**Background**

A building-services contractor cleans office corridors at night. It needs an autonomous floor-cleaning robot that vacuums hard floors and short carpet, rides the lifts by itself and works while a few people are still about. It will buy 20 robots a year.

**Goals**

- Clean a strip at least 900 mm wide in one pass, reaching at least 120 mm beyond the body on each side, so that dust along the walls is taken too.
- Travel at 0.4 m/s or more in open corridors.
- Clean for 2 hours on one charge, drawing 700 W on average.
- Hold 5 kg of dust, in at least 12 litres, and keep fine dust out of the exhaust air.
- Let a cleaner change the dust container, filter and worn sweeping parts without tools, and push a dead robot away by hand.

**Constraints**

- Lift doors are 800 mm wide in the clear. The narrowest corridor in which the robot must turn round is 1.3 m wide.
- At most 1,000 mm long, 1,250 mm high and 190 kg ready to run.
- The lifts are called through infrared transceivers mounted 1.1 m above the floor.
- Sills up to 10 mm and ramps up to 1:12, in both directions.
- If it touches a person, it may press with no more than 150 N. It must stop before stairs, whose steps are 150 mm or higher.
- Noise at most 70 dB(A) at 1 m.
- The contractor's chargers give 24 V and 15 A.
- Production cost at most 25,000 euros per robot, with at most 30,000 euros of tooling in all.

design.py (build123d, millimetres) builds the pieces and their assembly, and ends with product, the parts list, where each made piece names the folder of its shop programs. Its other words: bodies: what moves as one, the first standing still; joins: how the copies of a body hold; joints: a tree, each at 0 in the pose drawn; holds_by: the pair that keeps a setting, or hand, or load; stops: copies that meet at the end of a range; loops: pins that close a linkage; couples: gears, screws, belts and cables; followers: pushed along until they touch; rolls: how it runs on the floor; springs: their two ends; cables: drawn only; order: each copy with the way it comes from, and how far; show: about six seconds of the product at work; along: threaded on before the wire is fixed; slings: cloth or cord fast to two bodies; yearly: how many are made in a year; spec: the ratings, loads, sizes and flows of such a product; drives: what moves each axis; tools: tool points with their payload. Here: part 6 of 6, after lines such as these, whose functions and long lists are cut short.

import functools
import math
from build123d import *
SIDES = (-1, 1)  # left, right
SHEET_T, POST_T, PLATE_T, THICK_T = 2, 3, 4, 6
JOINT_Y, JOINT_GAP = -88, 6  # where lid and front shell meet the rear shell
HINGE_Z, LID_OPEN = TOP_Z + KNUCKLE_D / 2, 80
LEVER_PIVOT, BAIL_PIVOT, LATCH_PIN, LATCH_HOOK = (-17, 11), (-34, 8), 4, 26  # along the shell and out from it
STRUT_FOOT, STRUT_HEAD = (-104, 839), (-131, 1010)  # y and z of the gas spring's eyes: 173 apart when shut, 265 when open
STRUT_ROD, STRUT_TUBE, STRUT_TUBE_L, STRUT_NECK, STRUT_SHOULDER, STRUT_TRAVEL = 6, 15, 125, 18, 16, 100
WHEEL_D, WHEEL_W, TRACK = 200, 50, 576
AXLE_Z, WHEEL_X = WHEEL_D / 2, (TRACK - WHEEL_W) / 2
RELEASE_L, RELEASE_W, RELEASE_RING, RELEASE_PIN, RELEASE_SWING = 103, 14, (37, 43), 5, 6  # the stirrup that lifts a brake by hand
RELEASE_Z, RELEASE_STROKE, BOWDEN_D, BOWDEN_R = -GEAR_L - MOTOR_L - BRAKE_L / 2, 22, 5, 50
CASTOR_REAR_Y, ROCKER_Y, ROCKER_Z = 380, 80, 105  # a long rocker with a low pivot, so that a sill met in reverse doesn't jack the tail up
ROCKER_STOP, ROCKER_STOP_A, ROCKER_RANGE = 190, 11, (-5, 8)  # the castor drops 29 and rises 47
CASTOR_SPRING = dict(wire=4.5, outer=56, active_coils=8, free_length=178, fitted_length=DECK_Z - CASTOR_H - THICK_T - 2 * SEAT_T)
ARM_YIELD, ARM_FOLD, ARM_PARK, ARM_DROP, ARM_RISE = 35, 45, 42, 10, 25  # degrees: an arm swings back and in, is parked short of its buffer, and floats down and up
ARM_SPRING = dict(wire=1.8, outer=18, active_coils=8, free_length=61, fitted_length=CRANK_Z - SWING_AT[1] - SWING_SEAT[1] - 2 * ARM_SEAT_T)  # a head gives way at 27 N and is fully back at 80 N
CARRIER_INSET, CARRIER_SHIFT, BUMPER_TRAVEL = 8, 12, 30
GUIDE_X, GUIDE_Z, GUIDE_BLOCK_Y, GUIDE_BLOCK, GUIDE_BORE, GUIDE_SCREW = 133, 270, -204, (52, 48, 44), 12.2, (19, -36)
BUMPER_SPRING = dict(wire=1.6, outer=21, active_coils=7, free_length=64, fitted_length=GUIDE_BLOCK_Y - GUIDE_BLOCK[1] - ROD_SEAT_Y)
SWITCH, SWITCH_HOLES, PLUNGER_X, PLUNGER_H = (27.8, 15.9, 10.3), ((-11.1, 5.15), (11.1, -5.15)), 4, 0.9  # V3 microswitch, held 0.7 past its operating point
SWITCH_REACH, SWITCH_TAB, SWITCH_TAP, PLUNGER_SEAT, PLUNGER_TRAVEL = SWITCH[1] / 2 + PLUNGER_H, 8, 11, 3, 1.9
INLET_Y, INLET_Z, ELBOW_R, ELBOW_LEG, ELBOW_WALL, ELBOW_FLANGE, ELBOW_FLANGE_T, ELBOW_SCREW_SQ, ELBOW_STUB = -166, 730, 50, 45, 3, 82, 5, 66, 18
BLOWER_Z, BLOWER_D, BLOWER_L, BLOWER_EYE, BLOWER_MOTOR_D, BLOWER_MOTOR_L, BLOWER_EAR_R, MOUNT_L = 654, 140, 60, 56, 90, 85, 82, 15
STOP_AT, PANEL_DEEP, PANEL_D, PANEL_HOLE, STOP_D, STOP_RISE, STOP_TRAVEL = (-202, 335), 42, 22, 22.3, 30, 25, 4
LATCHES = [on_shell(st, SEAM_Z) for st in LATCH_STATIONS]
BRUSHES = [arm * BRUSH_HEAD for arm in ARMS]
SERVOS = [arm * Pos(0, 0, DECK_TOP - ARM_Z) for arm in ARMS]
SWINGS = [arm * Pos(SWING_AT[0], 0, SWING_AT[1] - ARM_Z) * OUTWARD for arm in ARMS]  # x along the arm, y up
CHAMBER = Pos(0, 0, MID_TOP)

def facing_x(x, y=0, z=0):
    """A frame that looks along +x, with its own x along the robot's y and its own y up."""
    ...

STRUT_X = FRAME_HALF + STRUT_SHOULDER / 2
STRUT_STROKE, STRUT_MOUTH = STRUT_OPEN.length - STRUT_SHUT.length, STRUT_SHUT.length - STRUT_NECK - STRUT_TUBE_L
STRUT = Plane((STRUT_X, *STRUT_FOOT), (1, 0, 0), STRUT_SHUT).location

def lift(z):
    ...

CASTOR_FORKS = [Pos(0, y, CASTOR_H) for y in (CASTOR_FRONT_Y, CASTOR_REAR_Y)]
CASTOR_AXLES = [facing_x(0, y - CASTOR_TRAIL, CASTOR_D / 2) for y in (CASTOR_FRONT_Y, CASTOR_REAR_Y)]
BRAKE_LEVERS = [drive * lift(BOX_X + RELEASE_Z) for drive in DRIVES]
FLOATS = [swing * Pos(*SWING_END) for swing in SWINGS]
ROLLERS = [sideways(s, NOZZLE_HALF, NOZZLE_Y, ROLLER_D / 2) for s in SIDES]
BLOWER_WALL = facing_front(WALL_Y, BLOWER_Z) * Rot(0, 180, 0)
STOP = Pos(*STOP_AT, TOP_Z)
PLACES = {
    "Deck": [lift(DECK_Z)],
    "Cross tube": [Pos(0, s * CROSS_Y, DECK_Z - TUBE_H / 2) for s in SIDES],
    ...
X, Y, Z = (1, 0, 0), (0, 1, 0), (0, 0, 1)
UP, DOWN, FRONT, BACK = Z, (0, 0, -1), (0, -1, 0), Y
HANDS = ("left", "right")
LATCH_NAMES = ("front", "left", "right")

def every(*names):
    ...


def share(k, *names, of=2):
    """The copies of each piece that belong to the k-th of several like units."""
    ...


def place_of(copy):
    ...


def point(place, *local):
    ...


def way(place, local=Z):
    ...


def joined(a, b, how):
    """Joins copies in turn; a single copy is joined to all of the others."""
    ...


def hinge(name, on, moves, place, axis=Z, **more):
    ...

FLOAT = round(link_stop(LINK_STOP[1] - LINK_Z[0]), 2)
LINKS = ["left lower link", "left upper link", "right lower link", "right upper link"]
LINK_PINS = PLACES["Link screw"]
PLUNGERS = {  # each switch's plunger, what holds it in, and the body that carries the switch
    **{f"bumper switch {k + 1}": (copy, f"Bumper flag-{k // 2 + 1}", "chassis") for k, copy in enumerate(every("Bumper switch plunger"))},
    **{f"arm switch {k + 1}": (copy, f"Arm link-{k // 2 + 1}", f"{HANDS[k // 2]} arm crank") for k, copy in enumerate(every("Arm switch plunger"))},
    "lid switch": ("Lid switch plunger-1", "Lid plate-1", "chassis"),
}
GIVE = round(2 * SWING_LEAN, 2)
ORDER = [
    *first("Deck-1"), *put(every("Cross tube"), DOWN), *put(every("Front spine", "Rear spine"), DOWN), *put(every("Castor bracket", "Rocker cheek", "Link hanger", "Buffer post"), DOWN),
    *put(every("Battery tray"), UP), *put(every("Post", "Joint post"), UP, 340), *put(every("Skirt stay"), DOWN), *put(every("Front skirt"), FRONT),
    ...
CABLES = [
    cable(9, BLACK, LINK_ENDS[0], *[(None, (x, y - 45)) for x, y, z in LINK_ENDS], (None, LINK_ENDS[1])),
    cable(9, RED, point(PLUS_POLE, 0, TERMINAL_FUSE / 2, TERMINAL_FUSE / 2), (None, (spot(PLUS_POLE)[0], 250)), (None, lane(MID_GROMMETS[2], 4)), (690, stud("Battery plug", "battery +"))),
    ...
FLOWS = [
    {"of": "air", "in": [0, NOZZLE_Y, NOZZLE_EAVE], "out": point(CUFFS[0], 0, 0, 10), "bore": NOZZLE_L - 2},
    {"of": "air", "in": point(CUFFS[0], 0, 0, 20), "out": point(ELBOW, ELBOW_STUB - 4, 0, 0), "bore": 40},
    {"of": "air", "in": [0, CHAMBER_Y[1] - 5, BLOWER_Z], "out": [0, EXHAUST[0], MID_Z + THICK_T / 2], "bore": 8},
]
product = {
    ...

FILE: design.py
    "bodies": {
        "chassis": ["Deck-1"],
        **{f"{hand} wheel": share(k, "Wheel gearmotor shaft", "Coupling", "Axle", "Axle key", "Bearing inner ring", "Bearing spacer", "Wheel hub", "Tyre", "Wheel washer", "Wheel screw, thread lock") for k, hand in enumerate(HANDS)},
        "front fork": ["Castor fork-1"],
        "front castor wheel": ["Castor wheel-1"],
        "rocker": [*every("Rocker", "Rocker plate", "Castor spring"), "Spring seat-1", *share(1, "Castor plate", "Castor screw", "Castor nut", "Rocker pin", "Rocker clip")],
        "rear fork": ["Castor fork-2"],
        "rear castor wheel": ["Castor wheel-2"],

        **{f"{hand} brake lever": share(k, "Brake lever") for k, hand in enumerate(HANDS)},
        "release knob": ["Release knob-1"],
        **{
            f"{hand} arm crank": [*share(k, "Arm servo output", "Arm crank", "Crank cheek", "Crank screw", "Arm switch", "Arm switch screw", "Arm switch nut", "Arm spring"), share(k, "Arm spring seat")[1], *share(k, "Arm pin")[:2], *share(k, "Arm clip")[:4]]
            for k, hand in enumerate(HANDS)
        },
        **{f"{hand} arm link": [*share(k, "Arm link", "Link bush"), share(k, "Arm spring seat")[0]] for k, hand in enumerate(HANDS)},
        **{
            f"{hand} brush arm": [*share(k, "Brush arm", "Arm ear", "Brush gearmotor", "Brush motor screw, thread lock", "Guard nose", "Guard back", "Guard screw"), *share(k, "Arm pin")[2:], *share(k, "Arm clip")[4:]]
            for k, hand in enumerate(HANDS)
        },
        **{f"{hand} brush": share(k, "Brush gearmotor shaft", "Brush disc", "Bristle ring", "Ring insert", "Brush magnet", "Brush skid", "Brush washer", "Brush screw, thread lock") for k, hand in enumerate(HANDS)},
        **{link: [copy] for link, copy in zip(LINKS, every("Nozzle link"))},
        "nozzle": [
            *every("Nozzle roof", "Nozzle face", "Nozzle end", "Nozzle throat", "Nozzle spigot", "Nozzle pad", "Nozzle lip", "Front lip", "Lip strip", "Lip screw", "Roller screw"),
            *every("Left nozzle carrier", "Right nozzle carrier", "Nozzle knob"), *share(1, "Link screw"), *every("Link nut")[4:8], "Hose cuff-1",
        ],
        **{f"{hand} roller": share(k, "Nozzle roller") for k, hand in enumerate(HANDS)},
        "bumper": every("Bumper carrier", "Bumper", "Guide rod", "Bumper flag", "Flag screw"),
        "impeller": ["Blower impeller-1"],
        "lid": [*every("Lid", "Lid plate", "Lid bush", "Lead clip", "Hinge lid leaf", "Head foot", "Head housing", "Head window", "Optical link", "Head screw", "Latch keeper", "Keeper plate", "Keeper screw"), *share(0, "Hinge screw"), "Gas spring screw-2", "Gas spring nut-2"],
        "strut rod": ["Gas spring rod-1"],
        "strut tube": ["Gas spring tube-1"],
        **{f"{name} latch {part}": [f"Latch {part}-{k + 1}"] for k, name in enumerate(LATCH_NAMES) for part in ("lever", "bail")},
        "stop head": ["Emergency stop button head-1"],
        **{name: [copy] for name, (copy, cam, body) in PLUNGERS.items()},
    },
    "joins": [
        # MIG welds in steel, TIG welds in aluminium
        *joined(every("Cross tube", "Front spine", "Rear spine", "Castor bracket", "Rocker cheek", "Buffer post", "Battery tray", "Post", "Joint post", "Skirt stay"), ["Deck-1"], "weld"),
        *joined(every("Front spine", "Rear spine"), every("Cross tube"), "weld"),
        *joined(every("Front spine"), ["Castor bracket-1"], "weld"),
        *joined(every("Rear spine"), every("Rocker cheek"), "weld"),
        *joined(every("Skirt stay"), every("Front spine"), "weld"),
        *joined(every("Skirt stay"), ["Front skirt-1"], "weld"),
        *joined(every("Rocker"), ["Rocker plate-1"], "weld"),
        *joined(every("Link hanger"), ["Cross tube-2"], "weld"),
        *joined(every("Crank cheek"), every("Arm crank"), "weld"),
        *joined(every("Arm ear"), every("Brush arm"), "weld"),
        *[join for face in every("Nozzle face") for join in joined(every("Nozzle roof", "Nozzle end", "Nozzle throat", "Nozzle pad"), [face], "weld")],
        *joined(every("Nozzle roof"), every("Nozzle end"), "weld"),
        *joined(every("Nozzle roof", "Nozzle spigot"), ["Nozzle throat-1"], "weld"),
        *joined(every("Guide rod"), ["Bumper carrier-1"], "weld"),
        ["Hinge beam-1", "Top frame-1", "weld"],
        *joined(every("Inlet wall", "Side wall", "Filter wall", "Blower wall", "Box rim"), ["Filter box-1"], "weld"),
        *joined(every("Inlet wall", "Side wall", "Filter wall", "Blower wall"), ["Box rim-1"], "weld"),
        *[join for side in every("Inlet wall", "Side wall") for join in joined(every("Filter wall", "Blower wall"), [side], "weld")],
        *joined(every("Bearing inner ring"), every("Axle"), "press"),
        *joined(every("Axle key"), every("Axle"), "press"),
        *joined(every("Link bush"), every("Arm link"), "press"),
        *joined(every("Arm buffer"), every("Buffer post"), "glue"),
        *joined(every("Ring insert"), every("Brush magnet"), "magnet"),
        *joined(every("Arm clip"), every("Arm pin"), "snap"),
        *joined(every("Bearing circlip"), every("Bearing housing"), "snap"),
        *joined(every("Rocker clip"), every("Rocker pin"), "snap"),
        *joined(every("Coupling"), every("Axle"), "clamp"),
        *joined(every("Coupling"), every("Wheel gearmotor shaft"), "clamp"),
        *joined(every("Tyre"), every("Wheel hub"), "overmould"),
        ["Hose clip-1", "Hose cuff-2", "clamp"],
        *joined(every("Hose cuff"), ["Nozzle spigot-1", "Inlet elbow-1"], "press"),  # stretched over the tube; the upper one has a clip, and the lower one pulls off by hand
        ["Suction hose-1", "Hose cuff-2", "glue"],
        ["Dust bag-1", "Inlet elbow-1", "press"],  # the collar's soft ring is pushed on and pulled off by hand
        ["Bumper-1", "Bumper carrier-1", "glue"],
        ["Cover gasket-1", "Box cover-1", "glue"],
        ["Filter gasket-1", "Filter wall-1", "glue"],
        *joined(every("Knob bush"), ["Box rim-1"], "glue"),
        ["Lead clip-1", "Lid plate-1", "glue"],
        *joined(every("Tray pad"), every("Battery tray"), "glue"),
        *joined(every("Nut strip"), ["Rear shell-1"], "glue"),
        ["Blower seal-1", "Blower wall-1", "glue"],
        ["Head window-1", "Head housing-1", "glue"],
        ["Optical link-1", "Head foot-1", "glue"],
        ["Lid bush-1", "Lid plate-1", "press"],
        *joined(every("Silencer lining"), ["Silencer hood-1"], "glue"),
        *joined(every("Lid seal"), ["Front shell-1"], "glue"),
        *joined(every("Left edge trim", "Right edge trim"), ["Rear shell-1"], "glue"),
    ],
    "joints": [
        *[hinge(f"{hand} wheel", "chassis", f"{hand} wheel", Pos(s * TRACK / 2, 0, AXLE_Z), X) for hand, s in zip(HANDS, SIDES)],
        # The knob on the tail pulls both brake levers together, and is turned to stay out; the brakes' springs draw it back.
        {"name": "brake release", "type": "slide", "on": "chassis", "moves": "release knob", "at": point(place_of("Release knob-1")), "axis": way(place_of("Release knob-1")), "range": [0, RELEASE_STROKE], "holds_by": ["Release handle-1", "Release knob-1"]},
        *[hinge(f"{hand} brake lever", "chassis", f"{hand} brake lever", BRAKE_LEVERS[k], (-1, 0, 0), range=[0, RELEASE_SWING]) for k, hand in enumerate(HANDS)],
        hinge("front swivel", "chassis", "front fork", CASTOR_FORKS[0]),
        hinge("front castor wheel", "front fork", "front castor wheel", CASTOR_AXLES[0]),
        hinge("rocker", "chassis", "rocker", facing_x(0, ROCKER_Y, ROCKER_Z), range=list(ROCKER_RANGE)),  # it drops below 0 where the floor falls away under the tail
        hinge("rear swivel", "rocker", "rear fork", CASTOR_FORKS[1]),
        hinge("rear castor wheel", "rear fork", "rear castor wheel", CASTOR_AXLES[1]),
        # A servo folds each arm in for doors and walls. A blow across the arm turns it at some 40 N, and the servo's encoder stops the robot.
        *[hinge(f"{hand} brush arm", "chassis", f"{hand} arm crank", SERVOS[k], (0, 0, -SIDES[k]), range=[-ARM_YIELD, ARM_FOLD]) for k, hand in enumerate(HANDS)],
        *[hinge(f"{hand} arm link", f"{hand} arm crank", f"{hand} arm link", SWINGS[k], DOWN, range=[0, GIVE], after={f"{hand} brush float": GIVE}) for k, hand in enumerate(HANDS)],
        # The head's weight presses its bristles on the floor with 17 N; it follows sills, dips and wear, and is lifted by hand for a new ring.
        *[hinge(f"{hand} brush float", f"{hand} arm link", f"{hand} brush arm", FLOATS[k], range=[-ARM_DROP, ARM_RISE], holds_by="load") for k, hand in enumerate(HANDS)],
        *[hinge(f"{hand} brush", f"{hand} brush arm", f"{hand} brush", BRUSHES[k], (0, 0, -SIDES[k])) for k, hand in enumerate(HANDS)],
        # The nozzle rests on its rollers at 0; over a dip it drops 4 mm more, until the upper links meet the stop screws
        hinge("nozzle float", "chassis", LINKS[0], Pos(LINK_PINS[0].position), X, range=[0, FLOAT], holds_by="load"),
        hinge("nozzle level", LINKS[0], "nozzle", Pos(LINK_PINS[4].position), X),
        *[hinge(LINKS[k], "chassis", LINKS[k], Pos(LINK_PINS[k].position), X) for k in (1, 2, 3)],
        *[hinge(f"{hand} roller", "nozzle", f"{hand} roller", Pos(ROLLERS[k].position), X) for k, hand in enumerate(HANDS)],
        {"name": "bumper", "type": "slide", "on": "chassis", "moves": "bumper", "at": [0, GUIDE_BLOCK_Y - GUIDE_BLOCK[1] / 2, GUIDE_Z], "axis": list(Y), "range": [0, BUMPER_TRAVEL]},
        hinge("blower", "chassis", "impeller", BLOWER_WALL * lift(MOUNT_L + BLOWER_L / 2)),
        *[hinge(f"{name} latch lever", "chassis", f"{name} latch lever", LATCHES[k] * Pos(0, *LEVER_PIVOT), (-1, 0, 0), range=[0, 90], after={f"{name} latch bail": 100}, holds_by="hand") for k, name in enumerate(LATCH_NAMES)],
        *[hinge(f"{name} latch bail", f"{name} latch lever", f"{name} latch bail", LATCHES[k] * Pos(0, *BAIL_PIVOT), X, range=[0, 100], holds_by="hand") for k, name in enumerate(LATCH_NAMES)],
        hinge("lid", "chassis", "lid", Pos(0, JOINT_Y, HINGE_Z), (-1, 0, 0), range=[0, LID_OPEN], after={f"{name} latch bail": 100 for name in LATCH_NAMES}, holds_by=["Gas spring rod-1", "Gas spring tube-1"]),
        hinge("strut swing", "chassis", "strut rod", STRUT, X),
        {"name": "strut stroke", "type": "slide", "on": "strut rod", "moves": "strut tube", "at": point(STRUT, 0, 0, STRUT_MOUTH), "axis": way(STRUT), "range": [round(STRUT_STROKE - STRUT_TRAVEL, 2), round(STRUT_STROKE, 2)]},
        {"name": "emergency stop", "type": "slide", "on": "chassis", "moves": "stop head", "at": point(STOP), "axis": list(DOWN), "range": [0, STOP_TRAVEL], "holds_by": ["Emergency stop button-1", "Emergency stop button head-1"]},
        *[
            {"name": name, "type": "slide", "on": body, "moves": name, "at": point(place_of(copy), PLUNGER_X, SWITCH[1] / 2 - 1, SWITCH[2] / 2), "axis": way(place_of(copy), Y), "range": [0, PLUNGER_TRAVEL]}
            for name, (copy, cam, body) in PLUNGERS.items()
        ],
    ],
    "couples": [
        {"follows": f"{hand} brake lever", "drive": "brake release", "ratio": RELEASE_SWING / RELEASE_STROKE, "cable": True}
        for hand in HANDS
    ],
    "followers": [{"joint": name, "between": [copy, cam], "toward": 1} for name, (copy, cam, body) in PLUNGERS.items()],
    "loops": [
        *[{"between": [LINKS[k], "nozzle"], "at": point(LINK_PINS[4 + k]), "axis": list(X)} for k in (1, 2, 3)],
        {"between": ["strut tube", "lid"], "at": [STRUT_X, *STRUT_HEAD], "axis": list(X)},
    ],
    "stops": [
        *[{"joint": "rocker", "at": end, "between": ["Rocker pin-3", "Rocker cheek-1"]} for end in ROCKER_RANGE],
        *[{"joint": f"{hand} brush arm", "at": end, "between": [f"Arm crank-{k + 1}", buffer]} for k, hand in enumerate(HANDS) for end, buffer in zip((-ARM_YIELD, ARM_FOLD), share(k, "Arm buffer"))],
        *[{"joint": f"{hand} arm link", "at": end, "between": [f"Arm link-{k + 1}", share(k, "Arm pin")[1]]} for k, hand in enumerate(HANDS) for end in (0, GIVE)],
        *[{"joint": f"{hand} brush float", "at": end, "between": [share(k, "Arm ear")[0], share(k, "Crank cheek")[0]]} for k, hand in enumerate(HANDS) for end in (-ARM_DROP, ARM_RISE)],
        {"joint": "nozzle float", "at": FLOAT, "between": ["Nozzle link-1", "Link stop-1"]},
        {"joint": "bumper", "at": 0, "between": ["Bumper flag-1", "Guide block-1"]},
        {"joint": "bumper", "at": BUMPER_TRAVEL, "between": ["Guide rod-1", "Guide block-1"]},
        {"joint": "lid", "at": 0, "between": ["Lid-1", "Lid seal-1"]},
        {"joint": "lid", "at": LID_OPEN, "between": ["Gas spring rod-1", "Gas spring tube-1"]},
    ],
    "springs": [
        {"copy": "Castor spring-1", "from": ["rocker", point(place_of("Castor spring-1"))], "to": ["chassis", point(place_of("Castor spring-1"), 0, 0, CASTOR_SPRING["fitted_length"])]},
        *[{"copy": f"Arm spring-{k + 1}", "from": [f"{HANDS[k]} arm link", point(at)], "to": [f"{HANDS[k]} arm crank", point(at, 0, 0, ARM_SPRING["fitted_length"])]} for k, at in enumerate(PLACES["Arm spring"])],
        *[{"copy": f"Bumper spring-{k + 1}", "from": ["chassis", point(at)], "to": ["bumper", point(at, 0, 0, BUMPER_SPRING["fitted_length"])]} for k, at in enumerate(PLACES["Bumper spring"])],
    ],
    "slings": [["Suction hose-1", "chassis", "nozzle"]],  # the hose stretches and shortens with the nozzle, and carries nothing
    "drives": [
        # The gearmotors give 60 rpm; the controller holds the wheels to 48 rpm, which is 0.5 m/s.
        *[{"joint": f"{hand} wheel", "by": share(k, "Wheel gearmotor", "Wheel gearmotor shaft"), "rated": 15, "peak": 30, "speed": 288, "brake": True} for k, hand in enumerate(HANDS)],
        *[{"joint": f"{hand} brush arm", "by": share(k, "Arm servo", "Arm servo output"), "rated": 3.8, "peak": 6, "speed": 360} for k, hand in enumerate(HANDS)],
        *[{"joint": f"{hand} brush", "by": share(k, "Brush gearmotor", "Brush gearmotor shaft"), "rated": 1.9, "peak": 3.8, "speed": 720} for k, hand in enumerate(HANDS)],
        {"joint": "blower", "by": ["Blower-1", "Blower impeller-1"], "rated": 0.22, "peak": 0.4, "speed": 108000},
    ],
    "tools": [{"on": "Filter box-1", "at": point(CHAMBER, 0, INLET_Y, POST_T), "payload_kg": 5}],  # the dust in the bag
    "rolls": {
        "along": list(FRONT),
        "wheels": [["left wheel", "Tyre-1"], ["right wheel", "Tyre-2"], ["front castor wheel", "Castor wheel-1"], ["rear castor wheel", "Castor wheel-2"], ["left roller", "Nozzle roller-1"], ["right roller", "Nozzle roller-2"]],
    },
    "cables": CABLES,
    "order": ORDER,
    "show": [
        {"move": {"roll": 500, "left brush": 720, "right brush": 720, "blower": 1800, "front swivel": 180, "rear swivel": 180}, "seconds": 2, "steady": True},
        {"move": {"roll": 900, "left brush": 1260, "right brush": 1260, "blower": 3240, "left brush arm": ARM_PARK, "right brush arm": ARM_PARK, "left brush float": 2, "right brush float": 2, "nozzle float": 8}, "seconds": 1.5, "steady": True},
        {"move": {"roll": 1150, "left brush": 1620, "right brush": 1620, "blower": 4320, "left brush arm": 0, "right brush arm": 0, "left brush float": 0, "right brush float": 0, "nozzle float": 0}, "seconds": 1, "steady": True},
        {"move": {f"{name} latch bail": 100 for name in LATCH_NAMES}, "seconds": 0.5},
        {"move": {"lid": LID_OPEN}, "seconds": 1.2},
    ],
    "spec": {"size": [None, 850, 1125], "grams": 160000, "volts": 24, "watts": 700, "run_hours": 2, "flows": FLOWS},
}
